Subject: Powder shaker and conveyor curing dryer for 600 mm transfer film

Hello,

We sell printers for garment transfer film. Our customers still powder and melt the prints by hand, which is slow and dusty. We need a combined powder shaker and conveyor curing dryer that stands behind the printer, coats the wet print with adhesive powder, melts it and winds up the film. We expect to sell about 200 a year. It should be a mid-priced machine.

The film is PET, 600 mm wide. It leaves the printer about 800 mm above the floor at up to 30 m/h. The dryer must follow the printer without pulling on it. The film should spend at least 90 seconds in the oven, set to about 150 °C, and be cool enough not to stick when it is wound. It goes onto card cores of 76.2 mm bore, in rolls of up to 25 kg.

One filling should take a 2 kg bag of powder, about 4 litres. Loose powder must come off the film, and spilt powder must be caught for reuse.

The machine works a full shift indoors. It may be at most 2.1 m long and 1.2 m wide, and 1.5 m high when open for threading. It must weigh no more than 260 kg, as two people roll it into place. One person must be able to open the oven without heavy lifting, with at least 300 mm clear at the front, and it must stay open if the power fails.

The supply is 220 V single phase from a 32 A isolator. We need an emergency stop, 30 mA earth leakage protection, and heating that shuts off by itself if its control fails. Fumes leave through the customer's 4 inch hose at the rear, with the oil filtered out first.

Kind regards

# The design

## What the film asks for

At 30 m/h the film moves 500 mm a minute, so 90 seconds need 750 mm of oven. PET is soft at 150 °C and must not be pulled there. The printer starts and stops as it likes, so slack film must separate the two machines. That slack can also hold the pool of powder.

The other loads are a 25 kg roll on a reel of about 4 kg, together some 300 N, and the weight of an oven lid about a metre long.

## One line, two cabinets

The film slides over a warm plate 716 mm above the floor, hangs in a loop under the hopper, and rises past a beater to the belt. After the oven it falls past four fans to the reel.

Two sheet cabinets, 670 mm apart, carry everything between them. The right one holds the switchgear, the left one the air ducts. Each is 155 mm wide, which makes a body of 980 mm.

| Choice | Taken | Alternative, and why it loses |
|---|---|---|
| Carrying hot film | Mesh belt | A fixed hot plate: the soft film would be dragged over a metre of metal |
| Oven length | 991 mm liner | 1.5 m: the machine would grow from 1.90 to 2.40 m, over the limit |
| Dosing | Grooved shaft | A vibrating sieve: the beater's knocks could shake powder out while it should be shut |
| Opening the hood | Two electric lifters | Gas springs: strong enough at the start, they push far too hard at the top |
| Frame | Folded cabinets | A tube frame needs panels as well; here the panels are the frame |

## Powder that stops when the shaft stops

The hopper is 160 mm wide inside and narrows to a 35 mm throat, and holds about 15 litres. A 25.4 mm shaft closes the throat between two 6 mm felts, each squeezed by 1.2 mm. The felts touch a band about 10.8 mm wide, more than the 6.35 mm grooves, so a groove never opens a path at rest. Three grooves carry about 26 cm³ a turn.

The loop lies in a cradle on a 3 kg load cell, and dosing stops when the pool has its set weight. A sensor facing the loop starts and stops the belt.

The beater turns at 200 rpm and strikes with two edges: 400 strokes a minute. The running belt takes 700 mm of film in that time, so one falls every 1.75 mm. Spilt powder falls into a drawer.

## Belt and heat

The belt is PTFE-coated glass mesh, 636 mm wide, on 73 mm rollers. Its speed is 10 rpm × 20/66 × π × 0.073 m = 0.70 m/min, or 42 m/h. Screws behind plugs in the cabinets' fronts move the exit roller 15 mm each way, for tension and tracking.

The tension roller after the oven pulls on the film. A suction box under the belt's entry therefore holds the film ahead of the lamps. Its grip is estimated at 6 N against a pull of about 4 N, and needs a test.

Five 900 W lamps hang in the hood and two of 400 W lie in a tray under the belt's upper run; the tray slides out to the right for wiping. With the 300 W entry plate and the 350 W supply this makes 5,950 W, or 27 A at 220 V.

Each zone has its own thermocouple and relay. Two cut-outs, reset by hand, stand in series with the emergency stop in the contactor's coil circuit, so a stuck relay loses its supply once either reaches 200 °C.

## A hood too heavy for one hand

The hood weighs about 42 kg: shell 17, liner 12, cross beam 5, the rest 8. Its centre is 0.58 m from the hinge. Shut, the lifters act on a lever of 0.238 m, so they need 412 N × 0.58 / 0.238 = 1,000 N together. They are rated at 2 × 1,500 N.

Open, the need falls to about 310 N. Gas springs on the same pins, even with a quarter less force when extended, would ask for a pull of some 270 N at the front edge to start closing. The lifters' self-locking screws hold the hood without power.

The upper pins run in 10.5 mm slots. The hood therefore settles by its own weight, and the lifters run on to their end switches without straining it.

## Fumes and oil

An extractor draws oven air through a ring in the left cabinet's top. This air and the suction blower's pass a filter cassette and leave by a 101.6 mm spigot. Oil settles on the duct's floor and runs to a drain cock under the cabinet.

## Winding

Two ribbed cones, 63 to 80 mm across, wedge into the core and lock on a 50.8 mm tube. The reel lies in open saddles and lifts out. Slack film lets the tension roller's arms sink in front of a sensor, which starts the reel motor.

## Pieces and processes at 200 a year

No die or mould pays at this number.

| Pieces | Material | Process | What it asks |
|---|---|---|---|
| Cabinets, hood, hopper, ducts | Steel DC01, mostly 1.2 and 1.9 mm | Laser, press brake, weld, powder coat | Inside radius of one thickness, relieved corners, tabs that locate cross members |
| Liner, bed, lamp tray, side rails | Stainless 304, 1.2 mm | Laser, press brake; weld for the tray | No coating near the lamps |
| Belt rollers | Steel S235 | Sawn tube, turned ends, weld, zinc plate | Vent holes for welding and plating |
| Reel | Stainless 304 | Sawn tube, turned ends, weld | Short stubs with a spigot |
| Powder shafts | Aluminium 6061 | Saw, mill, drill, tap | Stock diameter left as it is |
| Cones, collars | Aluminium 6061 | Turn, mill, drill, tap | A rim or length to grip |
| Gears | Steel C45 | Turn, hob, drill, tap, blacken | Module 1.5, a hub for pin or screw |
| Saddles, bushes | Acetal | Machined | Plain bores |

Belt, lamps, motors, lifters, fans, blower, filter, load cell, hinges, castors and controls are bought.

## Order of assembly

1. Weld the cabinets, cross members, hopper and ducts into one frame, coat it and add the castors.
2. Fit rollers, bed, lamp tray and belt, then the belt drive, blower, extractor and filter.
3. Fit the powder shafts, load cell, cradle, entry plate and drawer.
4. Line the hood on the bench, hinge it on and pin the lifters.
5. Add the fan housing, tension roller and reel.
6. Fit the controls and covers; wire and test the earth before closing.

## Check against the brief

| Target | Verdict |
|---|---|
| Film 600 mm, 30 m/h | Met: 636 mm belt, 42 m/h |
| Film arrives at 800 mm | Met: it runs down to a plate at 716 mm |
| No pull on the printer | To be tested: free loop and sensor |
| 90 s in the oven | Met: 991 mm at the printer's 30 m/h is 119 s, the belt's stops included |
| 150 °C; cool when wound | To be tested; the upper lamps span only 540 mm of the oven, and must be spread if its ends stay too cool |
| 76.2 mm cores | Met: cones 63 to 80 mm |
| 25 kg roll | Missed: the journals bear it at about 7 MPa in bending, against a yield of about 200 MPa, but 25 kg / (1,400 kg/m³ × 0.6 m) is 0.030 m² of film, a roll about 210 mm across. It would overtop the reel's 172 mm discs and all but touch the film coming down; the discs suit about 14 kg. The give of the cabinets' fronts is still to be tested. The discs must outgrow the roll, and the reel, its cradles and its drive move forward until both clear the film and lift out past the fan housing; how far, and what the fronts then bear, must be worked out within the 204 mm of length left |
| 2 kg of powder, 4 litres | Met: about 15 litres |
| Clean film, spill caught | To be tested |
| 2.1 × 1.2 m, 1.5 m open | Met: 1,896 × 1,053 mm, 1,317 mm open |
| 260 kg | Met: 228 kg |
| A full shift indoors | Not shown: the makers must confirm that motors, blower and fans may run continuously, and whole shifts must be run to test heat and wear |
| Opening by one person, 300 mm clear, stays open | Met: powered, 405 mm at the front edge, self-locking |
| 220 V, 32 A | Met: 27 A |
| Emergency stop, 30 mA protection | Met: both fitted |
| Heat off if control fails | To be tested: two 200 °C cut-outs in series |
| 4 inch hose | Met: 101.6 mm spigot |
| Oil filtered out | To be tested |
| Mid price | Not costed; parts and labour must be priced before release |

The design also has these weak spots:

- The lamp guard's wires are 30 mm apart, its ends are open and no switch cuts the lamps when the hood opens. A finger can reach a hot lamp. A switch must cut the lamps through the contactor as the hood opens, and the guard needs closed ends and a mesh too fine for a finger, as the lamps stay hot for a while; the heat it holds back must be tested.
- The sinking hood bears on an obstacle with about 220 N at its front edge, and once the pins have run through their slots the lifters pull it down as well. They back off only when their current rises, and the rocker that must be held to run them leaves one hand free. A second held switch, on the left cabinet, must make closing take both hands; anyone else's hands still depend on the operator's eye.
- The rollers have no crown and the belt has 7 mm a side, so tracking depends on the two screws. If a long run shows the belt wandering, the rollers need crowns.
- Apart from the lifters' slots, only slight underpressure seals the oven. Air flows and temperatures are estimates, and the extractor may run at up to 65 °C against its 70 °C rating. Its temperature must be measured at full heat; too little margin calls for more cooling air or a fan rated higher.
- The silicone seals round the lifters are folded hard and may wear. Repeated opening must test them; if they tear, they need thinner lips.
- The hopper is welded in and must be cleaned in place.

The model that follows does not yet have the lamp switch, the closed and finer guard, the second switch for the hood or the room for a full roll. All four hold up its release: the first three keep the operator's hands off hot lamps and out from under the hood, and without the last it cannot wind your 25 kg rolls.

design.py (build123d, millimetres) builds the pieces and their assembly, and ends with product, the parts list, where each made piece names the folder of its shop programs. Its other words: bodies: what moves as one, the first standing still; joins: how the copies of a body hold; joints: a tree, each at 0 in the pose drawn; stops: copies that meet at the end of a range; loops: pins that close a linkage; couples: gears, screws, belts and cables; cables: drawn only; order: each copy with the way it comes from, and how far; show: about six seconds of the product at work; bends: pressed aside as the other moves; carries: the load of its use; yearly: how many are made in a year; spec: the ratings, loads, sizes and flows of such a product. Part 1 of 4:

FILE: design.py
from math import acos, atan2, cos, degrees, hypot, pi, radians, tan

from build123d import *


FRAME, LIGHT, PLATE, HEAVY = 1.9, 1.21, 3.04, 4.76  # 14, 18 and 11 gauge sheet, 3/16 inch plate
PILOT, SMALL_PILOT, M3_CLEAR, M4_CLEAR, M6_CLEAR = 3.3, 2.3, 3.4, 4.5, 6.6  # the pilots take 4.2 and 2.9 tapping screws
SIDES = (-1, 1)  # left, right

# Cabinets
WALL, SIDE, FLOOR, TOP, LIP = 335, 490, 100, 720, 16
LENGTH = 1680
INSIDE, MIDDLE, UNDER_TOP = WALL + FRAME, (WALL + SIDE) / 2, TOP - FRAME
TOWER_Y, TOWER_TOP = 1330, 1000
COVER_SCREWS = [(y, z) for y in (120, 600, 1080, 1560) for z in (FLOOR + 11, TOP - 11)]
TOWER_SCREWS = [(y, z) for y in (TOWER_Y + 50, LENGTH - 50) for z in (TOP + 11, TOWER_TOP - 11)]
CASTOR_X, CASTOR_Y = 392, (200, 1480)
PAD_W, GUSSET_Y, GUSSET_H = 130, 45, 260
PANEL_Z, PANEL_TOP, OVEN_FLOOR = 392, 621, 560
BIN_Y, BIN_Z, BAFFLE_Y, TAB_W = 1150, 200, 1262, 20
DRAWER_H, DRAWER_L, DRAWER_PULL, TOOTH_H, TOOTH_Y = 96, LENGTH - BIN_Y - 6, 380, 4, BIN_Y + 28
OVEN_FLOOR_PATH = [(BAFFLE_Y, TOP - 20), (BAFFLE_Y, OVEN_FLOOR), (5, OVEN_FLOOR), (5, OVEN_FLOOR - 25)]
BIN_PATH = [(LENGTH - 6, BIN_Z - 20), (LENGTH - 6, BIN_Z), (BIN_Y + LIGHT, BIN_Z), (BIN_Y + LIGHT, OVEN_FLOOR - LIGHT)]

# Belt
BELT_W, BELT_T, BAND_W, SEAM_Y = 636, 1, 22, 440
ROLLER_D, ROLLER_WALL, ROLLER_L, ROLLER_RIM = 73.025, 2, 650, 78
ROLLER_Y, ROLLER_Z = (58, 1215), 664
ROLLER_SPIGOT, ROLLER_FLANGE, ROLLER_SHOULDER, ROLLER_PIN, ROLLER_END = 10, 3, 19, 14, 58
DRAIN_D, DRAINS = 8, [(0, -28), (0, 28)]  # vent the roller for welding and plating
BEARING_BORE, BEARING_D, BEARING_W = 15, 35, 14  # self-aligning ball bearing 2202-2RS
BEARING_SEAT, END_PLAY = BEARING_D + 0.02, 1  # each outer ring floats by so much, for heat and the frame's width
BLOCK_L, BLOCK_H, BLOCK_T, BLOCK_BORE = 76.2, 92, 25.4, 21
BLOCK_BOLTS = [(y, z) for y in (-30, 30) for z in (-39, 39)]
TAKE_UP, TAKE_UP_L, TAKE_UP_H, TAKE_UP_NOSE = 15, 76, 50.8, 25  # the exit roller slides so far each way
TENSION_X, TENSION_Z, TENSION_TAP, TENSION_L, LUG_Y = 356, 649, 18, 50, 10
BED_Y, BED_L, BED_W, BED_H, BED_TOP = 572, 914, 2 * WALL - 4, 14, 700.3
FIELD_Y, LOWER_LAMP_Y, LOWER_LAMP_L = 830, (730, 930), 620
TRAY_Z, TRAY_W, TRAY_H, TRAY_LIP, TRAY_RAIL = 638, 330, 34, 14, 195
BED_RAILS, RAIL_PIN = [(132, 1), (FIELD_Y - TRAY_RAIL, 1), (FIELD_Y + TRAY_RAIL, -1)], (17, 658)  # each rail's place and the way its foot points
TRAY_SCREWS, TRAY_LEADS = [(FIELD_Y + s * 182, TRAY_Z + 6) for s in SIDES], (FIELD_Y, TRAY_Z + 18)

# Suction and fumes
SUCTION_Y, SUCTION_W, SUCTION_H, SUCTION_WALL, SUCTION_R = 1094, 127, 50.8, 1.6, 3.2
SUCTION_D, SUCTION_HOLES = 6, [(40 * i, 40 * j) for i in range(-7, 8) for j in (-1, 0, 1)]
DUCT_Y, DUCT_Z, DUCT_T = (850, 1053), (360, 700), 22
BLOWER_AT, BLOWER_INLET, BLOWER_OUTLET, OUTLET_D = (952, 470), 45, (58, 25), 40
RING_AT, FUME_Y, FUME_Z, FUME_W = (-400, 1093), (1054, 1140), 150, 140
FILTER_Z, FILTER_H, FILTER_T, CAP_T = 375, 420, 100, 40
FILTER_Y = FUME_Y[1] + FRAME + FILTER_T / 2
FILTER_SCREWS = [(y * (FILTER_T / 2 + 16), z * 150) for y in SIDES for z in SIDES]
EXHAUST_X, EXHAUST_Z, PIPE_D, PIPE_WALL, SPIGOT = -INSIDE - FUME_W / 2, 470, 101.6, 1.6, 30  # for a 4 inch hose to outdoors
OIL_AT, OIL_PIPE_D, OIL_PIPE_Z = (-445, sum(FUME_Y) / 2), 19.05, FLOOR - 12
OIL_PIPE_L, OIL_HOLE = FUME_Z + FRAME - OIL_PIPE_Z, OIL_PIPE_D + 0.3
PORT_PITCH, PORT_CORE, PORT_TAP = 1.337, 11.8, 12  # G1/4, ISO 228

# Drain cock: a mini ball valve G1/4
COCK_D = 13.157  # thread, major diameter
COCK_BORE = 8  # bore
COCK_L = 42  # length, end to end
COCK_DEEP = 9  # depth of the female thread
COCK_MALE = 9  # length of the male thread
COCK_AF = 20  # both hexagons, across flats
COCK_BALL = 11.2  # ball diameter
COCK_STEM = 5  # stem diameter
COCK_H = 27  # from the pipe's axis to the handle's top
COCK_REACH = 24  # length of the T handle

# Drives
MODULE, PINION, BELT_GEAR, REEL_GEAR, BACKLASH = 1.5, 20, 66, 76, 0.15
GEAR_W, GEAR_HUB, REEL_HUB, HUB_WALL, PINION_W, PINION_HUB, PINION_HUB_D = 6, 12, 10, 8, 10, 8, 20
MOTOR_T, MOTOR_SHAFT, MOTOR_FLAT, WASHER_T = 33, 8, 3, 0.8
MOTOR_BOSS, MESH_PLAY = 13.3, 0.4  # its boss locates a motor; the gears stand wide by what the sheet work scatters
MOTOR_HOLES = [(x, y) for x in (-35, 13) for y in (-15, 15)]  # worm gear motor 58 x 40
BELT_GEAR_X, CROSS_PIN = INSIDE + BLOCK_T + 3, 5
CROSS_PIN_AT = BELT_GEAR_X + GEAR_W + GEAR_HUB / 2 - ROLLER_L / 2
BRACKET_H, BRACKET_FEET = 48, [(-11, -42), (-11, 42)]
SHAFT_D, SHAFT_ENDS, SHAFT_BORE, SHAFT_SCREW = 25.4, (-351, 382), 14, 6
BUSH_D, BUSH_T, BUSH_BORE, BUSH_SCREW = 54, 12, 25.55, 20

# Powder end, filled and emptied by hand
METER_Y, METER_Z, GROOVES, GROOVE_W, GROOVE_DEEP, GROOVE_L = 1450, 800, 3, 6.35, 2.5, 580
BRUSH_T, THROAT, HOPPER_W, HOPPER_LIP, HOPPER_TOP = 6, 35, 160, 35, 985  # soft felt, squeezed 1.2
HOPPER_PATH = [(HOPPER_W / 2 + HOPPER_LIP, HOPPER_TOP - METER_Z), (HOPPER_W / 2, HOPPER_TOP - METER_Z), (HOPPER_W / 2, 100), (THROAT / 2, 15), (THROAT / 2, -15)]
BRIDGE_PATH = [(1310, TOP - 22), (1310, TOP - 4), (1268, TOP - 4), (1268, TOP - 68)]
# The film rises from its loop to the bridge; the beater's sweep reaches 17 mm and more into its back.
BEATER_Y, BEATER_Z, BEATER_FLAT, BEATER_L, BEATER_SCREWS = 1325, 600, 11, 630, (-270, 0, 270)
PREHEAT_Y, PREHEAT_W, PREHEAT_TOP = 1605, 140, 716
PREHEAT_SCREWS = [(PREHEAT_Y + y, PREHEAT_TOP - 17) for y in (-45, 45)]
# The loop settles on a weighing cradle, which starts and stops the dosing; a sensor that faces it there starts the belt.
LOOP_Y, LOOP_Z, LOOP_W, LOOP_SENSOR = 1422, 436, 620, (100, 464)
CELL_L, CELL_W, CELL_H, CELL_PITCH, CELL_X = 130, 30, 28, 106, (-7.5, 7.5)  # single-point load cell
CELL_HOLES = [(x, s * CELL_PITCH / 2) for x in CELL_X for s in SIDES]
WEIGH_Y, WEIGH_Z, CELL_LEADS = 1560, LOOP_Z - CELL_H, (0, 426)
WEIGH_PATH = [(WEIGH_Y, WEIGH_Z + 80), (WEIGH_Y, WEIGH_Z), (WEIGH_Y - 65, WEIGH_Z)]

# Hood, as it lies when shut
HOOD_FRONT, HOOD_REAR, HOOD_TOP, HOOD_LIP, HOOD_OPEN = 165, 1240, 875, 38, 22
HOOD_Y, HOOD_L = (HOOD_FRONT + HOOD_REAR) / 2, HOOD_REAR - HOOD_FRONT
ROOF, REFLECTOR_W, REFLECTOR_L = 805, 900, HOOD_L - 84
CEILING = ROOF - LIGHT
RIM_SCREWS = [(x, y) for x in (-315, 0, 315) for y in (HOOD_FRONT + 24, HOOD_REAR - 24)]
LAMP_Y, LAMP_L, LAMP_H, CAP_L = [460 + 135 * k for k in range(5)], 720, 30, 22
RAIL_X, RAIL_W, RAIL_Z, RAIL_L = 377, 36, 735, 920
RAIL_SCREWS = [(s * (RAIL_X + 10), HOOD_Y + y) for s in SIDES for y in (-420, 0, 420)]
GUARD_Z, GUARD_Y = RAIL_Z + 10, [225 * (k - 1.5) for k in range(4)]
HOOD_PROBES, TRAY_PROBES, CABLE_CLAMP = [(290, 930), (230, 1060)], [(200, 795), (200, 865)], (405, 1162)  # cut-out and thermocouple
HINGE_L, LEAF_W, LEAF_T, LEAF_HOLES = 68, 30, 6, [(-10.5, 20), (10.5, 20)]
PIVOT = Vector(0, HOOD_REAR + LEAF_T, TOP + LEAF_T)
HANDLE_Y, HANDLE_Z, HANDLE_PITCH = 255, 762, 120
FLAP_W, FLAP_HINGE_X, FLAP_PIVOT, FLAP_DOWN = 700, 238, Vector(0, HOOD_FRONT - LEAF_T, 752), 58
FLAP_LEGS = [(15, 0), (48, 90), (30, 125), (88, 142), (22, 212)]  # length and heading, folded up

# Lifters
LIFTER_X, LIFTER_SHORT, LIFTER_EYE = 427, 305, 20
LIFTER_FOOT, LIFTER_HEAD, EAR_H = Vector(0, 241, 656), Vector(0, 536, 750), 60
BEAM_Z, EAR_SLOT = LIFTER_HEAD.Z + EAR_H, 10.5  # the hood sinks by its weight; the lifters run on in slots to their end switches
SLOT_Y, SLOT_W, SLOT_L, SEAL_T = 418, 50, 286, 1.5
SEAT_W, SEAT_H, SEAT_FLANGE, WELL_END, WELL_LEADS = 130, 128, 40, 580, 260
FORK = LIFTER_EYE + 1 + 2 * PLATE
PIN_D, PIN_HEAD, PIN_L, PIN_GRIP, PIN_GROOVE, CLIP_T = 6, 10, 32, FORK + 1, 5, 0.7  # groove for an E-clip DIN 6799 5

# Cooling
HOUSING_W, HOUSING_KNEE, HOUSING_SLOPE, HOUSING_FACE = 838, Vector(-30, 555), 32, 130
FAN, FAN_T, GUARD_T, EXTRACTOR, EXTRACTOR_T = 92, 25, 10, 120, 38
FAN_PITCH = {FAN: 82.5, EXTRACTOR: 105}
FAN_X = [178 * (k - 1.5) for k in range(4)]
HOUSING_SCREWS = [(HOUSING_W / 2 - 13, z) for z in (462, 510)]
BOW_AT, BOW_PITCH = Vector(-58, 466), 32

# Reel and tension roller
REEL_Y, REEL_Z, REEL_D, REEL_WALL, REEL_L = -100, 326, 50.8, 1.6, 740
REEL_SPIGOT, REEL_FLANGE, JOURNAL_D, JOURNAL_END = 12, 8, 20, 124
SLEEVE_D, SLEEVE_L, SLEEVE_LEAD = 30, 24, 4.2  # its cones centre the reel between the cradle's sides
CRADLE_X, CRADLE_GAP, CRADLE_TOP, CRADLE_Z = 413, 25.4, 390, 242
CRADLE_STEP, CRADLE_LIP, CRADLE_NOSE, CRADLE_KNEE = -68, -118, -136, 302
CRADLE_SIDES, CRADLE_TABS = [s * (CRADLE_X + k * (CRADLE_GAP + FRAME) / 2) for s in SIDES for k in SIDES], (270, 362)
SADDLE_T, SADDLE_SCREWS = 24, [(-108, 256), (-108, 298)]
CONE_X, CONE_L, CONE_BASE, CONE_TIP, CONE_CORE, CONE_BORE = (-265, 316), 37, 80, 63, 58, 51.4  # for 76.2 cores
RIBS, RIB_W, RIB_ROOT, CONE_TAP = 6, 6, 5, 10
CONE_FLANGE = 5  # a rim to hold the cone by
COLLAR_D, COLLAR_L, DISC_D, CONE_PCD, THUMB_ANGLES = 70, 22, 172, 62, (45, 135, 225, 315)
GEAR_COVER_X, GEAR_COVER_W, GEAR_COVER_Y, GEAR_COVER_Z = 366, 30, -62, (252, 394)
GEAR_COVER_SCREWS = [(GEAR_COVER_X + 18, z) for z in (275, 372)]
DANCER_Y, DANCER_Z, DANCER_D, DANCER_WALL, DANCER_L = 50, 168, 44.45, 1.5, 606
DANCER_SPIGOT, DANCER_RIM, DANCER_BORE, DANCER_TAP = 20, 16, 5, 14
DANCER_PIN, DANCER_PIN_L, ARM_PIN_L, DANCER_THREAD = 8, 20, 16, 11  # shoulder screws ISO 7379
ARM_X, ARM_L, ARM_W, ARM_SWING, ARM_BUSH = 321, 160, 26, 30, 10
ARM_Y, ARM_TAIL, ARM_BAR = DANCER_Y + ARM_L, (35, -18), 15.875  # the bar keeps the roller level and balances the arms

# Controls
BREAKER_X, BREAKER_Z, BREAKER_W, BREAKER_DEEP = 414, 579, 63, 48  # 3.5 modules of DIN 43880
DIN_W, DIN_H, DIN_SEAT, DIN_SCREWS = 35, 7.5, 43, [(-20, 0), (20, 0)]  # rail TH 35-7.5, EN 60715
POLES, BREAKER_SCREWS = (-22.5, -4.5), [(x, z) for x in (-38, 38) for z in (-15.5, 15.5)]
ROCKER_AT, GLAND_AT, EARTH_AT, STRAP_AT = (413, 40), (412, 151), (367, 148), (-436, 1178)
WALL_EARTH, COVER_EARTH, TRAY_EARTH, PREHEAT_EARTH = (1080, 350), (1340, 250), (290, 870), (318, PREHEAT_TOP - 15)
CONSOLE_AT, STOP_AT = (1465, 880), (1625, 880)
CONTACTOR_AT, RELAYS_AT, SUPPLY_AT, FUSES_AT = (520, 460), [(660, 460), (660, 340)], (920, 460), (520, 340)
CONTACTOR, RELAY, SUPPLY, FUSES = (85, 55, 65), (110, 80, 90), (215, 115, 30), (85, 55, 40)
ARM_SENSOR, HAND_SENSOR, SENSOR_HOLE = (110, DANCER_Z - 3), (1560, 780), 12.5
CROSSING, PREHEAT_LEADS, WEIGH_LEADS, FRONT_LEADS, HOOD_LEADS, TOWER_LEADS = (380, 510), (1605, 660), (1620, 440), (370, 480), (428, 1160), (435, 1600)
GROMMET, LARGE_GROMMET, GLAND_HOLE = 16, 40, 25.4  # M25 glands

X, Y, Z = Vector(1, 0, 0), Vector(0, 1, 0), Vector(0, 0, 1)
UP = (Align.CENTER, Align.CENTER, Align.MIN)
DOWN = (Align.CENTER, Align.CENTER, Align.MAX)


def at(point, z_dir, x_dir=None):
    return Location(Plane(origin=point, x_dir=x_dir, z_dir=z_dir))


def across(x, y, z, side=1):
    """A place whose z axis runs across the machine."""
    return at((x, y, z), side * X, Y)


def polar(length, angle):
    return Vector(length, 0).rotate(Axis.Z, angle)


def mesh_distance(teeth):
    return MODULE * (teeth + PINION) / 2 + MESH_PLAY


def fan_holes(size):
    return [(x * FAN_PITCH[size] / 2, y * FAN_PITCH[size] / 2) for x in SIDES for y in SIDES]


def module_holes(size):
    return [(s * (size[0] / 2 - 6), 0) for s in SIDES]


def spots(place, points, z=0):
    return [place * Pos(x, y, z) for x, y in points]


HOOD = Pos(PIVOT) * Rot(-HOOD_OPEN, 0, 0) * Pos(-PIVOT)
FLAP = HOOD * Pos(FLAP_PIVOT)
FLAP_PATH = [Vector(-LEAF_T - FLAP_LEGS[0][0], 8)]
for leg in FLAP_LEGS:
    FLAP_PATH.append(FLAP_PATH[-1] + polar(*leg))
ROD_EYE = (HOOD * Pos(LIFTER_HEAD)).position
LIFTER_WAY, LIFTER_LONG = (ROD_EYE - LIFTER_FOOT).normalized(), (ROD_EYE - LIFTER_FOOT).length
HOUSING_FOOT = HOUSING_KNEE + polar(HOUSING_FACE, 270 - HOUSING_SLOPE)
FAN_FACE = Pos(0, *tuple((HOUSING_KNEE + HOUSING_FOOT) / 2)[:2]) * Rot(90 - HOUSING_SLOPE, 0, 0)
BOW_SCREWS = [tuple(BOW_AT + polar(s * BOW_PITCH / 2, 90 - HOUSING_SLOPE))[:2] for s in SIDES]
REEL_MOTOR_Y = REEL_Y + mesh_distance(REEL_GEAR)
BELT_MOTOR = at((INSIDE + BRACKET_H, ROLLER_Y[1], ROLLER_Z - mesh_distance(BELT_GEAR)), -X, Z)
BEATER_MOTOR = at((INSIDE + BRACKET_H, BEATER_Y, BEATER_Z), -X, Z)
METER_MOTOR = at((INSIDE + BRACKET_H, METER_Y, METER_Z), -X, -Z)
REEL_MOTOR = at((GEAR_COVER_X, REEL_MOTOR_Y, REEL_Z), X, -Z)
MOTORS = [BELT_MOTOR, BEATER_MOTOR, METER_MOTOR, REEL_MOTOR]
MODULES = [(across(INSIDE, *place), size) for place, size in zip((CONTACTOR_AT, SUPPLY_AT, FUSES_AT, *RELAYS_AT), (CONTACTOR, SUPPLY, FUSES, RELAY, RELAY))]
BLOWER, BLOWER_FEET = across(-INSIDE - DUCT_T, *BLOWER_AT, -1), [tuple(polar(90, a))[:2] for a in (90, 210, 330)]
FILTER = across(-INSIDE - FUME_W, FILTER_Y, FILTER_Z, -1)
CAP_Y = FILTER_Y + FILTER_T / 2 + CAP_T
EXTRACTION = at((EXHAUST_X, CAP_Y + EXTRACTOR_T, EXHAUST_Z), -Y, X)
PIPE_L = LENGTH + SPIGOT - CAP_Y - EXTRACTOR_T - PLATE
DRAWER = Pos(0, BIN_Y + LIGHT + DRAWER_L, BIN_Z)


def holes(plane, d, points, depth=2 * PLATE):
    """Round holes in the part being built, centred in depth on the plane."""
    with Locations(*spots(Location(plane), points)):
        Cylinder(d / 2, depth, mode=Mode.SUBTRACT)


def fold(plane, path, width, t):
    """Bent sheet, centred on the plane: the metal lies left of the path, and each inside radius is t."""
    path = [Vector(p) for p in path]
    lefts = [Z.cross(b - a).normalized() for a, b in zip(path, path[1:])]
    back = [p + t * (a + b) / (1 + a.dot(b)) for p, a, b in zip(path, lefts[:1] + lefts, lefts + lefts[-1:])]
    with BuildPart() as sheet:
        with BuildSketch(plane):
            Polygon(*path, *back[::-1], align=None)
            for p, q, a, b in zip(path[1:], back[1:], lefts, lefts[1:]):
                for corner, radius in zip((q, p) if a.cross(b).Z > 0 else (p, q), (t, 2 * t)):
                    fillet(vertices().sort_by_distance(corner)[0], radius)
        extrude(amount=width / 2, both=True, dir=plane.z_dir)
    return sheet.part


def tray(length, width, depth, t, lips=(0, 0)):
    """A sheet with four sides bent up and relieved corners; lips turn inward, or outward if negative."""
    relief = 2.5 * t
    with BuildPart() as sheet:
        for plane, span, run, lip, lap in ((Plane.XZ, length, width, lips[0], t + 0.2), (Plane.YZ, width, length, lips[1], 0)):
            path = [(-span / 2, depth), (-span / 2, 0), (span / 2, 0), (span / 2, depth)]
            add(fold(plane, [(lip - span / 2, depth), *path, (span / 2 - lip, depth)] if lip else path, run - 2 * relief, t))
            with BuildSketch(plane):  # the sides run on to close the corners
                with Locations(*[(s * (span - t) / 2, relief) for s in SIDES]):
                    Rectangle(t, depth - relief * (2 if lip else 1), align=(Align.CENTER, Align.MIN))
            extrude(amount=run / 2 - lap, both=True)
    return sheet.part


def tabs(path, t):
    """The middles of a bent sheet's long legs."""
    legs = [(Vector(a), Vector(b) - Vector(a)) for a, b in zip(path, path[1:])]
    return [Pos(a + leg / 2) * Rot(0, 0, degrees(atan2(leg.Y, leg.X))) * Pos(0, t / 2) for a, leg in legs if leg.length > 3 * TAB_W]


def cross_member(path, t):
    """Bent sheet from wall to wall; its tabs stand in the walls' slots for welding."""
    with BuildPart() as member:
        add(fold(Plane.YZ, path, 2 * WALL, t))
        with BuildSketch(Plane.YZ):
            with Locations(*tabs(path, t)):
                Rectangle(TAB_W, t)
        extrude(amount=INSIDE, both=True)
    return member.part


def tab_slots(plane, path, t):
    with Locations(*[Location(plane) * tab for tab in tabs(path, t)]):
        Box(TAB_W + 0.4, t + 0.4, 2 * PLATE, mode=Mode.SUBTRACT)

def wall_box(s, depth, y0, y1, z0, t, end):
    """Outer side, floor and one end of a box that a cabinet's wall and top complete."""
    y, z, spare = (y0 + y1) / 2, (z0 + UNDER_TOP) / 2, 20
    with BuildPart() as box:
        with Locations(across(s * (INSIDE + depth), y - end * spare / 2, z + spare / 2, -s)):
            add(tray(y1 - y0 + spare, UNDER_TOP - z0 + spare, depth, t))
        with Locations((0, y, z)):
            Box(2 * SIDE, y1 - y0, UNDER_TOP - z0, mode=Mode.INTERSECT)
        with Locations((s * INSIDE, y, UNDER_TOP)):
            Box(6, LENGTH, 6, mode=Mode.SUBTRACT)  # clears the cabinet's bend
    return box.part


def side_box(s, y0, z0, z1, screws):
    """Wall, top, floor and ends of a cabinet or tower, with lips for its cover."""
    with BuildPart() as box:
        with Locations(across(s * WALL, (y0 + LENGTH) / 2, (z0 + z1) / 2, s)):
            add(tray(LENGTH - y0, z1 - z0, SIDE - LIGHT - WALL, FRAME, (0, LIP)))
        holes(Plane.YZ.offset(s * SIDE), PILOT, screws, 8)
    return box.part


def bush_screws(y, z):
    return [(y, z + s * BUSH_SCREW) for s in SIDES]


def bracket_screws(motor):
    return [(p.position.Y, p.position.Z) for p in spots(motor, BRACKET_FEET)]


def cabinet(s):
    """What the two cabinets have in common."""
    wall, front, top = Plane.YZ.offset(s * WALL), Plane.XZ, Plane.XY.offset(TOP)
    short = degrees(1.4 / ARM_L)
    swing = CenterArc((ARM_Y, DANCER_Z), ARM_L, 180 - short, 2 * short - ARM_SWING, mode=Mode.PRIVATE)
    with BuildPart() as box:
        add(side_box(s, 0, FLOOR, TOP, COVER_SCREWS))
        holes(wall, ROLLER_RIM + 1, [(y, ROLLER_Z) for y in ROLLER_Y])
        holes(wall, M6_CLEAR, [(roller + y, ROLLER_Z + z) for roller in ROLLER_Y for y, z in BLOCK_BOLTS])
        holes(wall, M4_CLEAR, PREHEAT_SCREWS)
        holes(wall, SHAFT_D + 1, [(BEATER_Y, BEATER_Z)])
        holes(wall, 12, [(28, 315), (82, 315)])
        holes(wall, GROMMET, [CROSSING])
        holes(wall, 6.2, [(ARM_Y, DANCER_Z)])
        for path, t in ((OVEN_FLOOR_PATH, LIGHT), (BIN_PATH, LIGHT), (WEIGH_PATH, FRAME), (BRIDGE_PATH, FRAME)):
            tab_slots(wall, path, t)
        holes(wall, M4_CLEAR, [(y + k * RAIL_PIN[0], RAIL_PIN[1]) for y, k in BED_RAILS])
        with BuildSketch(wall):  # the tension roller's pin swings clear of this slot's sides, and stops at its ends
            SlotArc(swing, DANCER_PIN + 3)
        extrude(amount=PLATE, both=True, mode=Mode.SUBTRACT)
        with Locations(*[(x, 0, z) for x in CRADLE_SIDES for z in CRADLE_TABS]):
            Box(FRAME + 0.2, 2 * PLATE, TAB_W + 0.2, mode=Mode.SUBTRACT)  # they place the reel's gear against its pinion
        holes(front, 20, [(s * TENSION_X, TENSION_Z)])
        holes(front, M4_CLEAR, [(s * x, z) for x, z in HOUSING_SCREWS])
        with BuildSketch(top):
            with Locations((s * LIFTER_X, SLOT_Y)):
                Rectangle(SLOT_W, SLOT_L)
        extrude(amount=-FRAME, mode=Mode.SUBTRACT)
        holes(top, 4, [(s * 416, 95)])
        holes(top, M4_CLEAR, [(s * MIDDLE + x, PIVOT.Y + y) for x, y in LEAF_HOLES])
        holes(Plane.XY.offset(FLOOR), 13, [(s * CASTOR_X, y) for y in CASTOR_Y])
    return box.part


def make_left_cabinet():
    wall = Plane.YZ.offset(-WALL)
    with BuildPart() as box:
        add(cabinet(-1))
        holes(wall, PILOT, bush_screws(BEATER_Y, BEATER_Z))
        with BuildSketch(wall):  # port from the suction box to its duct
            with Locations((DUCT_Y[1] - 11, BED_TOP - SUCTION_H / 2)):
                RectangleRounded(17, 42, 2)
        extrude(amount=-FRAME, mode=Mode.SUBTRACT)
        holes(wall, 10, [(DUCT_Y[0] + 20 * k, OVEN_FLOOR - 40) for k in range(1, 10)])  # room air cools the blower
        holes(wall, 24, [(sum(FUME_Y) / 2, OVEN_FLOOR - 35 * k) for k in (1, 2, 3, 4)])  # and the fumes
        holes(Plane.XZ.offset(-LENGTH), PIPE_D + 1, [(EXHAUST_X, EXHAUST_Z)])
        with BuildSketch(Plane.XY.offset(TOP)):  # the oven's fumes are drawn down through this ring
            with Locations(RING_AT):
                Circle(36)
                Circle(32, mode=Mode.SUBTRACT)
                Rectangle(4, 80, mode=Mode.SUBTRACT)
        extrude(amount=-FRAME, mode=Mode.SUBTRACT)
        holes(Plane.XY.offset(TOP), M4_CLEAR, [STRAP_AT])
        holes(Plane.XY.offset(FLOOR), OIL_PIPE_D + 3, [OIL_AT])
        with BuildSketch(Plane.XZ):  # keyed slit beside the cradle
            Polygon((-381, 296), (-370, 296), (-370, 301), (-378, 301), (-378, 400), (-381, 400), align=None)
        extrude(amount=-FRAME, mode=Mode.SUBTRACT)
    return box.part


def make_right_cabinet():
    wall, front, top = Plane.YZ.offset(WALL), Plane.XZ, Plane.XY.offset(TOP)
    with BuildPart() as box:
        add(cabinet(1))
        holes(wall, PILOT, bracket_screws(BELT_MOTOR) + bracket_screws(BEATER_MOTOR))
        holes(wall, PILOT, [(p.position.Y, p.position.Z) for place, size in MODULES for p in spots(place, module_holes(size))])
        holes(wall, SENSOR_HOLE, [ARM_SENSOR])
        holes(wall, GROMMET, [WEIGH_LEADS, PREHEAT_LEADS])
        with BuildSketch(wall):  # the lamp tray slides out here
            with Locations(TRAY_LEADS):
                RectangleRounded(TRAY_W + 3, 50, 2)
            with Locations((FIELD_Y, TRAY_Z + TRAY_H + 1.8)):
                Rectangle(TRAY_W + 2 * TRAY_LIP + 3, 4)
        extrude(amount=FRAME, mode=Mode.SUBTRACT)
        holes(wall, PILOT, TRAY_SCREWS)
        holes(wall, M4_CLEAR, [WALL_EARTH])
        with Locations((BREAKER_X, 0, BREAKER_Z)):
            Box(BREAKER_W + 0.4, 2 * FRAME, 45.4, mode=Mode.SUBTRACT)  # DIN 43880 nose, 45 high
        holes(front, M4_CLEAR, [(BREAKER_X + x, BREAKER_Z + z) for x, z in BREAKER_SCREWS] + GEAR_COVER_SCREWS)
        holes(front, GLAND_HOLE, [GLAND_AT])
        holes(front, M6_CLEAR, [EARTH_AT])
        holes(front, GROMMET, [FRONT_LEADS])
        with Locations((*ROCKER_AT, TOP)):
            Box(22, 19.2, 2 * FRAME, mode=Mode.SUBTRACT)  # rocker switch 21 x 24
        holes(top, GLAND_HOLE, [HOOD_LEADS])
        holes(top, LARGE_GROMMET, [TOWER_LEADS])
    return box.part


def tower(s):
    wall = Plane.YZ.offset(s * WALL)
    with BuildPart() as box:
        add(side_box(s, TOWER_Y, TOP, TOWER_TOP, TOWER_SCREWS))
        holes(wall, SHAFT_D + 1, [(METER_Y, METER_Z)])
        for k in SIDES:
            tab_slots(wall, [(METER_Y + k * y, METER_Z + z) for y, z in HOPPER_PATH[::k]], LIGHT)
    return box.part


def make_left_tower():
    with BuildPart() as box:
        add(tower(-1))
        holes(Plane.YZ.offset(-WALL), PILOT, bush_screws(METER_Y, METER_Z))
    return box.part


def make_right_tower():
    with BuildPart() as box:
        add(tower(1))
        holes(Plane.YZ.offset(WALL), PILOT, bracket_screws(METER_MOTOR))
        holes(Plane.YZ.offset(WALL), SENSOR_HOLE, [HAND_SENSOR])
        holes(Plane.XY.offset(TOP), LARGE_GROMMET + 10, [TOWER_LEADS])
    return box.part


def cover(y0, z0, z1, screws):
    with BuildPart() as sheet:
        with BuildSketch(Plane.YZ):
            with Locations(((y0 + LENGTH) / 2, (z0 + z1) / 2)):
                RectangleRounded(LENGTH - y0, z1 - z0 - 4, 3)
        extrude(amount=LIGHT / 2, both=True)
        holes(Plane.YZ, M4_CLEAR, screws)
    return sheet.part


def make_cover():
    with BuildPart() as sheet:
        add(cover(0, FLOOR, TOP, [*COVER_SCREWS, COVER_EARTH]))
        with BuildSketch(Plane.YZ):  # vents
            with Locations((LENGTH / 2, 635), (SUPPLY_AT[0], 300)), GridLocations(14, 0, 10, 1):
                SlotOverall(100, 6, rotation=90)
        extrude(amount=LIGHT, both=True, mode=Mode.SUBTRACT)
    return sheet.part


def make_tower_cover():
    return cover(TOWER_Y, TOP, TOWER_TOP, TOWER_SCREWS)


def make_console_cover():
    with BuildPart() as sheet:
        add(make_tower_cover())
        with Locations((0, *CONSOLE_AT)):
            Box(2 * LIGHT, 192, 138, mode=Mode.SUBTRACT)  # cut-out of a 7 inch panel
        holes(Plane.YZ, 22.3, [STOP_AT])  # 22 mm push button, IEC 60947-5-1
    return sheet.part


def make_exit_panel():
    with BuildPart() as panel:
        with Locations(at((0, 1, (PANEL_Z + PANEL_TOP) / 2), Y, X)):
            add(tray(2 * WALL, PANEL_TOP - PANEL_Z, 18, FRAME))
        holes(Plane.XZ, 4, [(40 * (k - 6.5), 575) for k in range(14)], 10)
    return panel.part


def make_oven_floor():
    """Its rear flange parts the belt from the beater's dust."""
    with BuildPart() as floor:
        add(cross_member(OVEN_FLOOR_PATH, LIGHT))
        with Locations(*[(s * WALL, 0, OVEN_FLOOR) for s in SIDES]):
            Box(6, 40, 60, mode=Mode.SUBTRACT)  # clears the exit panel's ends
    return floor.part


def make_bridge():
    return cross_member(BRIDGE_PATH, FRAME)


def make_powder_bin():
    return cross_member(BIN_PATH, LIGHT)


def make_rear_panel():
    low, high = BIN_Z + DRAWER_H + TOOTH_H + 2, 680
    with BuildPart() as panel:
        with Locations(at((0, LENGTH - 4, (low + high) / 2), -Y, X)):
            add(tray(2 * WALL, high - low, 21, LIGHT))
    return panel.part


def make_castor_pad():
    """Its gusset leads the castor's load into the cabinet's wall."""
    wall = INSIDE - CASTOR_X
    with BuildPart() as pad:
        with Locations((wall + PAD_W / 2, 0, 0)):
            add(fold(Plane.YZ, [(-GUSSET_Y, 0), (GUSSET_Y, 0), (GUSSET_Y, GUSSET_H)], PAD_W, PLATE))
        with BuildSketch(Plane.XZ):
            Polygon((wall + PAD_W, 20), (wall + PAD_W, GUSSET_H), (wall + 12, GUSSET_H), align=None)
            with Locations((wall, 0)):
                Rectangle(6, 6 * PLATE)  # clears the cabinet's bend
        extrude(amount=GUSSET_Y, both=True, mode=Mode.SUBTRACT)
        holes(Plane.XY, 13, [(0, 0)])
    return pad.part


def make_front_post():
    """Stiffens the free edge of a cabinet's front, which carries the reel."""
    return fold(Plane.XY, [(-20, 0), (0, 0), (0, LIP)], TOP - FLOOR - 2 * LIP - 1, FRAME)


def make_lifter_seat():
    with BuildPart() as seat:
        add(fold(Plane.YZ, [(-SEAT_FLANGE, -SEAT_H), (0, -SEAT_H), (0, 0), (-SEAT_FLANGE, 0)], SEAT_W, PLATE))
        with Locations(*[(s * SEAT_W / 2, 0, z) for s in SIDES for z in (0, -SEAT_H)]):
            Box(6, 100, 6 * PLATE, mode=Mode.SUBTRACT)  # clears the bends of cabinet and well
    return seat.part


def make_well(s):
    """Shuts a lifter's slot off from the cabinet, and ties the seat's outer end to wall and top."""
    floor = UNDER_TOP - SEAT_H
    with BuildPart() as well:
        add(wall_box(s, SEAT_W + FRAME, LIFTER_FOOT.Y - EAR_H - SEAT_FLANGE - 6, WELL_END, floor - FRAME, FRAME, 1))
        holes(Plane.YZ.offset(s * (INSIDE + SEAT_W)), 20, [(LIFTER_FOOT.Y, LIFTER_FOOT.Z)])  # for the pin; plugged
        holes(Plane.XY.offset(floor), GROMMET, [(s * LIFTER_X, WELL_LEADS)])
    return well.part


def make_slot_seal():
    """Two lips that part round the lifter."""
    front = -SLOT_L / 2
    with BuildPart() as seal:
        with BuildSketch():
            RectangleRounded(SLOT_W + 20, SLOT_L + 20, 3)
            Rectangle(1.5, SLOT_L, mode=Mode.SUBTRACT)
            Polygon((-17, front - 20), (17, front - 20), (17, front + 52), (0, front + 80), (-17, front + 52), align=None, mode=Mode.SUBTRACT)
        extrude(amount=-SEAL_T)
    return seal.part


def make_ear():
    with BuildPart() as ear:
        with BuildSketch():
            Polygon((-EAR_H, -28), (13, -8), (13, 8), (-EAR_H, 28), align=None)
            fillet(vertices().group_by(Axis.X)[-1], 10)
            Circle(PIN_D / 2 + 0.2, mode=Mode.SUBTRACT)
        extrude(amount=PLATE / 2, both=True)
    return ear.part


def make_hood_ear():
    """Its slot lies along the lifter when the hood is shut."""
    lifter = LIFTER_HEAD - LIFTER_FOOT
    end = EAR_SLOT * Vector(lifter.Z, -lifter.Y).normalized()
    with BuildPart() as ear:
        with BuildSketch():
            Polygon((-EAR_H, -28), (-16, -22.5), (16.5, -12.5), (10, 11), (-EAR_H, 28), align=None)
            fillet(vertices().filter_by(lambda v: v.X > -EAR_H + 1), 7)
            SlotCenterPoint(end / 2, end, PIN_D + 0.4, mode=Mode.SUBTRACT)
        extrude(amount=PLATE / 2, both=True)
    return ear.part


def make_tension_lug():
    wall, top = INSIDE - TENSION_X, TOP - FRAME - TENSION_Z
    with BuildPart() as lug:
        with BuildSketch():
            Polygon((wall, -45), (14, -14), (45, top), (wall + 3, top), (wall, top - 3), align=None)
            Circle(M6_CLEAR / 2, mode=Mode.SUBTRACT)
        extrude(amount=HEAVY / 2, both=True)
    return lug.part


def make_suction_box():
    """Holds the film to the belt, ahead of the lamps; the cabinets' walls close its ends."""
    with BuildPart() as box:
        with BuildSketch(Plane.YZ):
            RectangleRounded(SUCTION_W, SUCTION_H, SUCTION_R)
            offset(amount=-SUCTION_WALL, mode=Mode.SUBTRACT)
        extrude(amount=WALL, both=True)
        holes(Plane.XY.offset(SUCTION_H / 2), SUCTION_D, SUCTION_HOLES)
    return box.part


def make_suction_duct():
    with BuildPart() as duct:
        with Locations(across(-INSIDE - DUCT_T, sum(DUCT_Y) / 2, sum(DUCT_Z) / 2)):
            add(tray(DUCT_Y[1] - DUCT_Y[0], DUCT_Z[1] - DUCT_Z[0], DUCT_T, FRAME))
        holes(Plane(BLOWER), BLOWER_INLET, [(0, 0)])
        holes(Plane(BLOWER), PILOT, BLOWER_FEET)
    return duct.part


def make_fume_duct():
    """Leads the fumes and the blower's air to the filter; oil gathers on its floor and runs into the drain pipe."""
    outlet = (BLOWER * Pos(0, *BLOWER_OUTLET)).position
    with BuildPart() as duct:
        add(wall_box(-1, FUME_W, *FUME_Y, FUME_Z, FRAME, -1))
        holes(Plane.XZ.offset(-FUME_Y[0]), OUTLET_D + 1, [(outlet.X, outlet.Z)])
        holes(Plane(FILTER), PILOT, FILTER_SCREWS[:2])
        holes(Plane.XY.offset(FUME_Z), OIL_HOLE, [OIL_AT])
    return duct.part


def make_drain_pipe():
    """Leads the oil through the cabinet's floor; its lower end takes the cock."""
    with BuildPart() as pipe:
        Cylinder(OIL_PIPE_D / 2, OIL_PIPE_L, align=UP)
        Hole(PORT_CORE / 2)
        holes(Plane.XY, COCK_D, [(0, 0)], 2 * PORT_TAP)
    return pipe.part


def make_filter_frame():
    with BuildPart() as frame:
        with BuildSketch(Plane.XZ.offset(-FUME_Y[1])):
            outer = -INSIDE - FUME_W
            Polygon((outer, FUME_Z), (-INSIDE, FUME_Z), (-INSIDE, UNDER_TOP - 3), (-INSIDE - 3, UNDER_TOP), (outer, UNDER_TOP), align=None)
            with Locations((EXHAUST_X, FILTER_Z)):
                RectangleRounded(FUME_W - 20, FILTER_H - 20, 3, mode=Mode.SUBTRACT)
        extrude(amount=-FRAME)
    return frame.part


def make_filter_cap():
    """Gathers the clean air behind the filter, and carries the extractor."""
    rear = Plane(EXTRACTION).offset(EXTRACTOR_T)
    with BuildPart() as cap:
        with Locations(at((EXHAUST_X, CAP_Y, FILTER_Z), -Y, X)):
            add(tray(FUME_W, FILTER_H, CAP_T, FRAME))
        holes(rear, EXTRACTOR - 6, [(0, 0)])
        holes(rear, PILOT, fan_holes(EXTRACTOR))
        holes(Plane(FILTER), PILOT, FILTER_SCREWS[2:])
    return cap.part


def make_exhaust_flange():
    """Its bars keep fingers off the fan."""
    with BuildPart() as flange:
        with BuildSketch():
            RectangleRounded(EXTRACTOR, EXTRACTOR, 4)
            Circle(PIPE_D / 2 - 4, mode=Mode.SUBTRACT)
            with GridLocations(9, 0, 10, 1):
                Rectangle(3.2, PIPE_D)
        extrude(amount=-PLATE)
        holes(Plane.XY, M4_CLEAR, fan_holes(EXTRACTOR))
    return flange.part


def make_exhaust_pipe():
    return tube(PIPE_D, PIPE_WALL, PIPE_L)


def tube(d, wall, length):
    with BuildPart() as stock:
        with BuildSketch(Plane.YZ):
            Circle(d / 2)
            Circle(d / 2 - wall, mode=Mode.SUBTRACT)
        extrude(amount=length / 2, both=True)
    return stock.part


def turned(outline, bore=0):
    """A round piece about z, from its (diameter, z) outline."""
    with BuildPart() as piece:
        with BuildSketch(Plane.XZ):
            Polygon((bore / 2, outline[0][1]), *[(d / 2, z) for d, z in outline], (bore / 2, outline[-1][1]), align=None)
        revolve(axis=Axis.Z)
    return piece.part


def make_roller_tube():
    return tube(ROLLER_D, ROLLER_WALL, ROLLER_L)

def roller_end_outline():
    spigot, seat, shoulder = ROLLER_D - 2 * ROLLER_WALL - 0.4, BEARING_BORE + 0.01, INSIDE - END_PLAY - ROLLER_L / 2
    pin, step = ROLLER_PIN - 0.02, shoulder + BEARING_W + 1
    return [(spigot - 2, -ROLLER_SPIGOT), (spigot, 1 - ROLLER_SPIGOT), (spigot, 0), (ROLLER_D, 0), (ROLLER_RIM, ROLLER_FLANGE - 0.5),
            (ROLLER_RIM, ROLLER_FLANGE), (ROLLER_SHOULDER, ROLLER_FLANGE), (ROLLER_SHOULDER, shoulder), (seat, shoulder), (seat, step),
            (pin, step + 1), (pin, ROLLER_END - 1), (pin - 2, ROLLER_END)]


def make_roller_end():
    with BuildPart() as end:
        add(turned(roller_end_outline()))
        holes(Plane.YZ, CROSS_PIN, [(0, CROSS_PIN_AT)], ROLLER_D)
        with Locations(*DRAINS):
            Hole(DRAIN_D / 2)
    return end.part


def make_bearing_block():
    with BuildPart() as block:
        Box(BLOCK_L, BLOCK_H, BLOCK_T, align=UP)
        holes(Plane.XY, BLOCK_BORE, [(0, 0)], 2 * BLOCK_T)
        holes(Plane.XY, BEARING_SEAT, [(0, 0)], 2 * BEARING_W)
        holes(Plane.XY, 6, BLOCK_BOLTS, 2 * BLOCK_T)
    return block.part


TENSION_HOLES = [(s * (ROLLER_Z - TENSION_Z), TENSION_X - INSIDE) for s in SIDES]  # for the left and the right hand


def make_take_up_block():
    with BuildPart() as block:
        with Locations((TAKE_UP_L / 2 - TAKE_UP_NOSE, 0, 0)):
            Box(TAKE_UP_L, TAKE_UP_H, BLOCK_T, align=UP)
        holes(Plane.XY, BLOCK_BORE, [(0, 0)], 2 * BLOCK_T)
        holes(Plane.XY, BEARING_SEAT, [(0, 0)], 2 * BEARING_W)
        holes(Plane.YZ, 6, TENSION_HOLES, 2 * TAKE_UP_L)
        holes(Plane.YZ.offset(TAKE_UP_L - TAKE_UP_NOSE), M6_CLEAR, TENSION_HOLES, 2 * (TAKE_UP_L - TENSION_TAP))
    return block.part


def make_take_up_guide():
    """The block slides under it, so that the tension screw alone sets the belt."""
    half, deep = TAKE_UP_H / 2 + 0.6, BLOCK_T + 0.6
    with BuildPart() as guide:
        with Locations((TAKE_UP_L / 2 - TAKE_UP_NOSE, 0, 0)):
            add(fold(Plane.YZ, [(-48, 0), (-half, 0), (-half, deep), (half, deep), (half, 0), (48, 0)], TAKE_UP_L + 2 * TAKE_UP, FRAME))
        holes(Plane.XY, M6_CLEAR, BLOCK_BOLTS)
        with BuildSketch(Plane.XY.offset(deep)):
            SlotCenterToCenter(2 * TAKE_UP, ROLLER_PIN + 3)
        extrude(amount=FRAME, mode=Mode.SUBTRACT)
    return guide.part


def make_bed():
    """Lies loose on its rails, with room to grow when hot."""
    with BuildPart() as bed:
        with Locations(at((0, BED_Y, BED_TOP), -Z, X)):
            add(tray(BED_W, BED_L, BED_H, LIGHT))
        holes(Plane.XY.offset(BED_TOP), 20, [(38 * (i - 7.5), FIELD_Y + 60 * (j - 3)) for i in range(16) for j in range(7)])
    return bed.part


def make_bed_rail():
    """Its upright carries the bed, its foot the lamp tray; its ends are pinned to the walls for welding."""
    back, toe, top = -FRAME / 2, TRAY_RAIL - TRAY_W / 2 - 2, TRAY_Z + TRAY_H
    with BuildPart() as rail:
        add(fold(Plane.YZ, [(back, BED_TOP - LIGHT), (back, top - FRAME), (toe, top - FRAME)], 2 * WALL - 40, FRAME))
        add(fold(Plane.XZ.offset(-RAIL_PIN[0]), [(WALL, top - 24), (WALL, top), (-WALL, top), (-WALL, top - 24)], 2 * (toe - RAIL_PIN[0]), FRAME))
        holes(Plane.YZ, M4_CLEAR, [RAIL_PIN], 2 * SIDE)
    return rail.part


def clip_places(length, ys):
    return [(s * (length - CAP_L) / 2, y) for y in ys for s in SIDES]


def make_lamp_tray():
    """Slides out through the right cabinet for wiping and for new lamps."""
    floor, left = Plane.XY.offset(TRAY_Z), 5 - WALL
    with BuildPart() as pan:
        with Locations(((left + INSIDE) / 2, FIELD_Y, TRAY_Z)):
            add(tray(INSIDE - left, TRAY_W, TRAY_H, LIGHT, (0, -TRAY_LIP)))
        holes(floor, SMALL_PILOT, clip_places(LOWER_LAMP_L, LOWER_LAMP_Y))
        holes(floor, M4_CLEAR, [TRAY_EARTH, *TRAY_PROBES])
        holes(Plane.YZ.offset(INSIDE), GROMMET + 6, [TRAY_LEADS])
    return pan.part


def make_tray_front():
    face = Plane.YZ.offset(INSIDE)
    with BuildPart() as plate:
        with BuildSketch(face):
            with Locations(TRAY_LEADS):
                RectangleRounded(2 * TRAY_RAIL, 66, 4)
        extrude(amount=FRAME)
        holes(face, GROMMET, [TRAY_LEADS])
        holes(face, M4_CLEAR, TRAY_SCREWS)
    return plate.part


def gear(teeth, width, bore, hub_d, hub_l, screw):
    """Involute spur gear with a hub for a set screw or pin."""
    pitch = MODULE * teeth / 2
    base, root, tip = pitch * cos(radians(20)), pitch - 1.25 * MODULE, pitch + MODULE

    def involute(r):
        return tan(acos(base / r)) - acos(base / r)

    def flank(r, angle, s):
        half = (pi * MODULE - BACKLASH) / 4 / pitch + involute(pitch) - involute(max(r, base))
        return polar(r, angle + s * degrees(half))

    with BuildPart() as wheel:
        with BuildSketch():
            with BuildLine():
                for k in range(teeth):
                    a, b = 360 * k / teeth, 360 * (k + 1) / teeth
                    low = pitch - 0.75 * MODULE
                    ThreePointArc(*[flank(r, a, -1) for r in (low, pitch, tip)])
                    ThreePointArc(flank(tip, a, -1), polar(tip, a), flank(tip, a, 1))
                    ThreePointArc(*[flank(r, a, 1) for r in (tip, pitch, low)])
                    ThreePointArc(flank(low, a, 1), polar(root, (a + b) / 2), flank(low, b, -1))
            make_face()
        extrude(amount=width)
        Cylinder(hub_d / 2, width + hub_l, align=UP)
        Hole(bore / 2)
        holes(Plane.YZ.offset(hub_d / 2), screw, [(0, width + hub_l / 2)], hub_d)
    return wheel.part


def make_belt_gear():
    with BuildPart() as wheel:
        add(gear(BELT_GEAR, GEAR_W, ROLLER_PIN, ROLLER_PIN + 2 * HUB_WALL, GEAR_HUB, CROSS_PIN))
        holes(Plane.YZ, CROSS_PIN, [(0, GEAR_W + GEAR_HUB / 2)], ROLLER_D)
    return wheel.part


def make_reel_gear():
    return gear(REEL_GEAR, GEAR_W, JOURNAL_D, JOURNAL_D + 2 * HUB_WALL, REEL_HUB, 6)


def make_pinion():
    return gear(PINION, PINION_W, MOTOR_SHAFT, PINION_HUB_D, PINION_HUB, 4)


def make_motor_bracket():
    with BuildPart() as bracket:
        foot = BRACKET_H - FRAME
        with Locations((BRACKET_FEET[0][0], 0, 0)):
            add(fold(Plane.YZ, [(-50, foot), (-32, foot), (-32, 0), (32, 0), (32, foot), (50, foot)], 58, FRAME))
        holes(Plane.XY, M4_CLEAR, MOTOR_HOLES)
        holes(Plane.XY, MOTOR_BOSS, [(0, 0)])
        holes(Plane.XY.offset(BRACKET_H), M4_CLEAR, BRACKET_FEET)
    return bracket.part


def make_bush():
    with BuildPart() as bush:
        Cylinder(BUSH_D / 2, BUSH_T, align=UP)
        Hole(BUSH_BORE / 2)
        with Locations(*bush_screws(0, 0)):
            Hole(M4_CLEAR / 2)
    return bush.part


def powder_shaft():
    """Its left end runs in a bush; its right end rides on the motor's shaft, under a set screw."""
    with BuildPart() as shaft:
        with BuildSketch(Plane.YZ.offset(SHAFT_ENDS[0])):
            Circle(SHAFT_D / 2)
        extrude(amount=SHAFT_ENDS[1] - SHAFT_ENDS[0])
        holes(Plane.YZ.offset(SHAFT_ENDS[1]), MOTOR_SHAFT, [(0, 0)], 2 * SHAFT_BORE)
        holes(Plane.XY.offset(SHAFT_D / 2), 4, [(SHAFT_ENDS[1] - SHAFT_SCREW, 0)], SHAFT_D)
    return shaft.part


def make_metering_shaft():
    with BuildPart() as shaft:
        add(powder_shaft())
        for k in range(GROOVES):
            with BuildSketch(Plane.XY.rotated((360 * k / GROOVES, 0, 0)).offset(SHAFT_D / 2)):
                SlotCenterToCenter(GROOVE_L, GROOVE_W)
            extrude(amount=-GROOVE_DEEP, mode=Mode.SUBTRACT)
    return shaft.part


def make_beater_shaft():
    with BuildPart() as shaft:
        add(powder_shaft())
        with Locations((0, 0, BEATER_FLAT)):
            Box(BEATER_L + 4, SHAFT_D, SHAFT_D, align=UP, mode=Mode.SUBTRACT)
        holes(Plane.XY, 5, [(x, 0) for x in BEATER_SCREWS], 2 * SHAFT_D)
    return shaft.part


def make_beater_frame():
    with BuildPart() as frame:
        with BuildSketch():
            RectangleRounded(BEATER_L, 90, 8)
            with GridLocations(BEATER_L / 3 - 4, 46, 3, 2):
                RectangleRounded(BEATER_L / 3 - 20, 24, 6, mode=Mode.SUBTRACT)
        extrude(amount=PLATE)
        holes(Plane.XY, 5.5, [(x, 0) for x in BEATER_SCREWS])
    return frame.part


def make_hopper_wall():
    return cross_member(HOPPER_PATH, LIGHT)


def make_brush():
    with BuildPart() as felt:
        Box(2 * (WALL - BRUSH_T), BRUSH_T, 26)
    return felt.part


def make_shaft_seal():
    with BuildPart() as felt:
        Box(THROAT, 34, BRUSH_T, align=UP)
        Hole(SHAFT_D / 2 - 0.1)
    return felt.part


def make_hopper_lid():
    """Its apron hangs down to the bridge and shuts the shaker bay, leaving a slit for the film."""
    half, apron = HOPPER_W / 2 + HOPPER_LIP + 4, HOPPER_TOP - TOP - 4
    return fold(Plane.YZ, [(-half, 20), (-half, 0), (half, 0), (half, apron), (half + 26, apron)], 2 * WALL - 4, LIGHT)


def make_weigh_bar():
    web = Plane.XZ.offset(-WEIGH_Y)
    with BuildPart() as bar:
        add(cross_member(WEIGH_PATH, FRAME))
        holes(Plane.XY.offset(WEIGH_Z), M6_CLEAR, [(x, LOOP_Y + CELL_PITCH) for x in CELL_X])
        holes(web, SENSOR_HOLE, [LOOP_SENSOR])
        holes(web, GROMMET, [CELL_LEADS])
    return bar.part


def make_weighing_cradle():
    """Its cheeks guide the film's edges and keep the pool in the loop; what spills falls through its windows."""
    with BuildPart() as cradle:
        add(tray(LOOP_W, 100, 70, FRAME))
        with Locations((0, 0, 16)):
            Box(LOOP_W - 2 * FRAME, 110, 70, align=UP, mode=Mode.SUBTRACT)
        with BuildSketch():
            with Locations((-164, 0), (164, 0)), GridLocations(92, 0, 3, 1):
                RectangleRounded(82, 76, 6)
        extrude(amount=FRAME, mode=Mode.SUBTRACT)
        holes(Plane.XY, M6_CLEAR, [(x, 0) for x in CELL_X])
    return cradle.part


def make_drawer():
    """Drawn out, it tips its two teeth into the rails' notches; lifted level, it passes them."""
    tooth = TOOTH_Y - DRAWER.position.Y
    with BuildPart() as drawer:
        with Locations((0, -DRAWER_L / 2, 0)):
            add(tray(2 * WALL - 3, DRAWER_L, DRAWER_H, LIGHT))
        with BuildSketch(*[Plane.YZ.offset(s * (WALL - 1.5 - LIGHT / 2)) for s in SIDES]):
            Polygon((tooth - 22, DRAWER_H), (tooth, DRAWER_H), (tooth, DRAWER_H + TOOTH_H), (tooth - 10, DRAWER_H + TOOTH_H), align=None)
        extrude(amount=LIGHT / 2, both=True)
        holes(Plane.XZ, M6_CLEAR, [(s * HANDLE_PITCH / 2, DRAWER_H / 2) for s in SIDES])
    return drawer.part


def make_drawer_rail():
    with BuildPart() as rail:
        with Locations((-10, (BIN_Y + LENGTH) / 2 - 12, 0)):
            Box(20, DRAWER_L - 30, PLATE)
        with Locations((0, TOOTH_Y + DRAWER_PULL - 15, 0)):
            Box(14, 30, PLATE, mode=Mode.SUBTRACT)
    return rail.part


def make_preheat_plate():
    with BuildPart() as plate:
        with Locations(at((0, PREHEAT_Y, PREHEAT_TOP), -Z, X)):
            add(tray(2 * WALL - 0.6, PREHEAT_W, 27, FRAME))
        holes(Plane.YZ, PILOT, PREHEAT_SCREWS, 2 * SIDE)
        holes(Plane.XZ.offset(-PREHEAT_Y - PREHEAT_W / 2), M4_CLEAR, [PREHEAT_EARTH])
    return plate.part


def make_hood_shell():
    with BuildPart() as shell:
        with Locations(at((0, HOOD_Y, HOOD_TOP), -Z, X)):
            add(tray(2 * SIDE, HOOD_L, HOOD_TOP - TOP - LIGHT, LIGHT, (0, HOOD_LIP)))
        holes(Plane.XY.offset(TOP), PILOT, RIM_SCREWS)
        holes(Plane.XZ.offset(-HOOD_FRONT), M4_CLEAR, [(s * FLAP_HINGE_X + x, FLAP_PIVOT.Z + z) for s in SIDES for x, z in LEAF_HOLES])
        holes(Plane.XZ.offset(-HOOD_REAR), M4_CLEAR, [(s * MIDDLE + x, PIVOT.Z + z) for s in SIDES for x, z in LEAF_HOLES])
        holes(Plane.YZ, M6_CLEAR, [(HANDLE_Y + s * HANDLE_PITCH / 2, HANDLE_Z) for s in SIDES], 3 * SIDE)
    return shell.part


def make_hood_rim():  # a welded angle in place of a fourth pair of bends
    path = [(SIDE - HOOD_LIP, TOP + LIGHT), (SIDE - LIGHT, TOP + LIGHT), (SIDE - LIGHT, TOP + 22)]
    return fold(Plane.XZ, path, HOOD_L - 2 * HOOD_LIP - 1, LIGHT)


def make_hood_beam():
    """Welded to the top and to both side walls, which take the lifters' twist."""
    depth, half = HOOD_TOP - LIGHT - BEAM_Z, SIDE - LIGHT - 0.3
    with BuildPart() as beam:
        add(fold(Plane.YZ, [(-42, depth), (-42, 0), (42, 0), (42, depth)], 2 * half, PLATE))
        with Locations((-half, 0, depth), (half, 0, depth)):
            Box(6, 100, 6, mode=Mode.SUBTRACT)  # clears the shell's bend
    return beam.part


def make_hinge_plate():
    """Backs the hood's rear wall at a hinge, and reaches to the side wall."""
    with BuildPart() as plate:
        with BuildSketch():
            RectangleRounded(2 * (SIDE - LIGHT - MIDDLE), 64, 3, align=(Align.CENTER, Align.MIN))
        extrude(amount=PLATE)
        holes(Plane.XY, M4_CLEAR, LEAF_HOLES)
    return plate.part
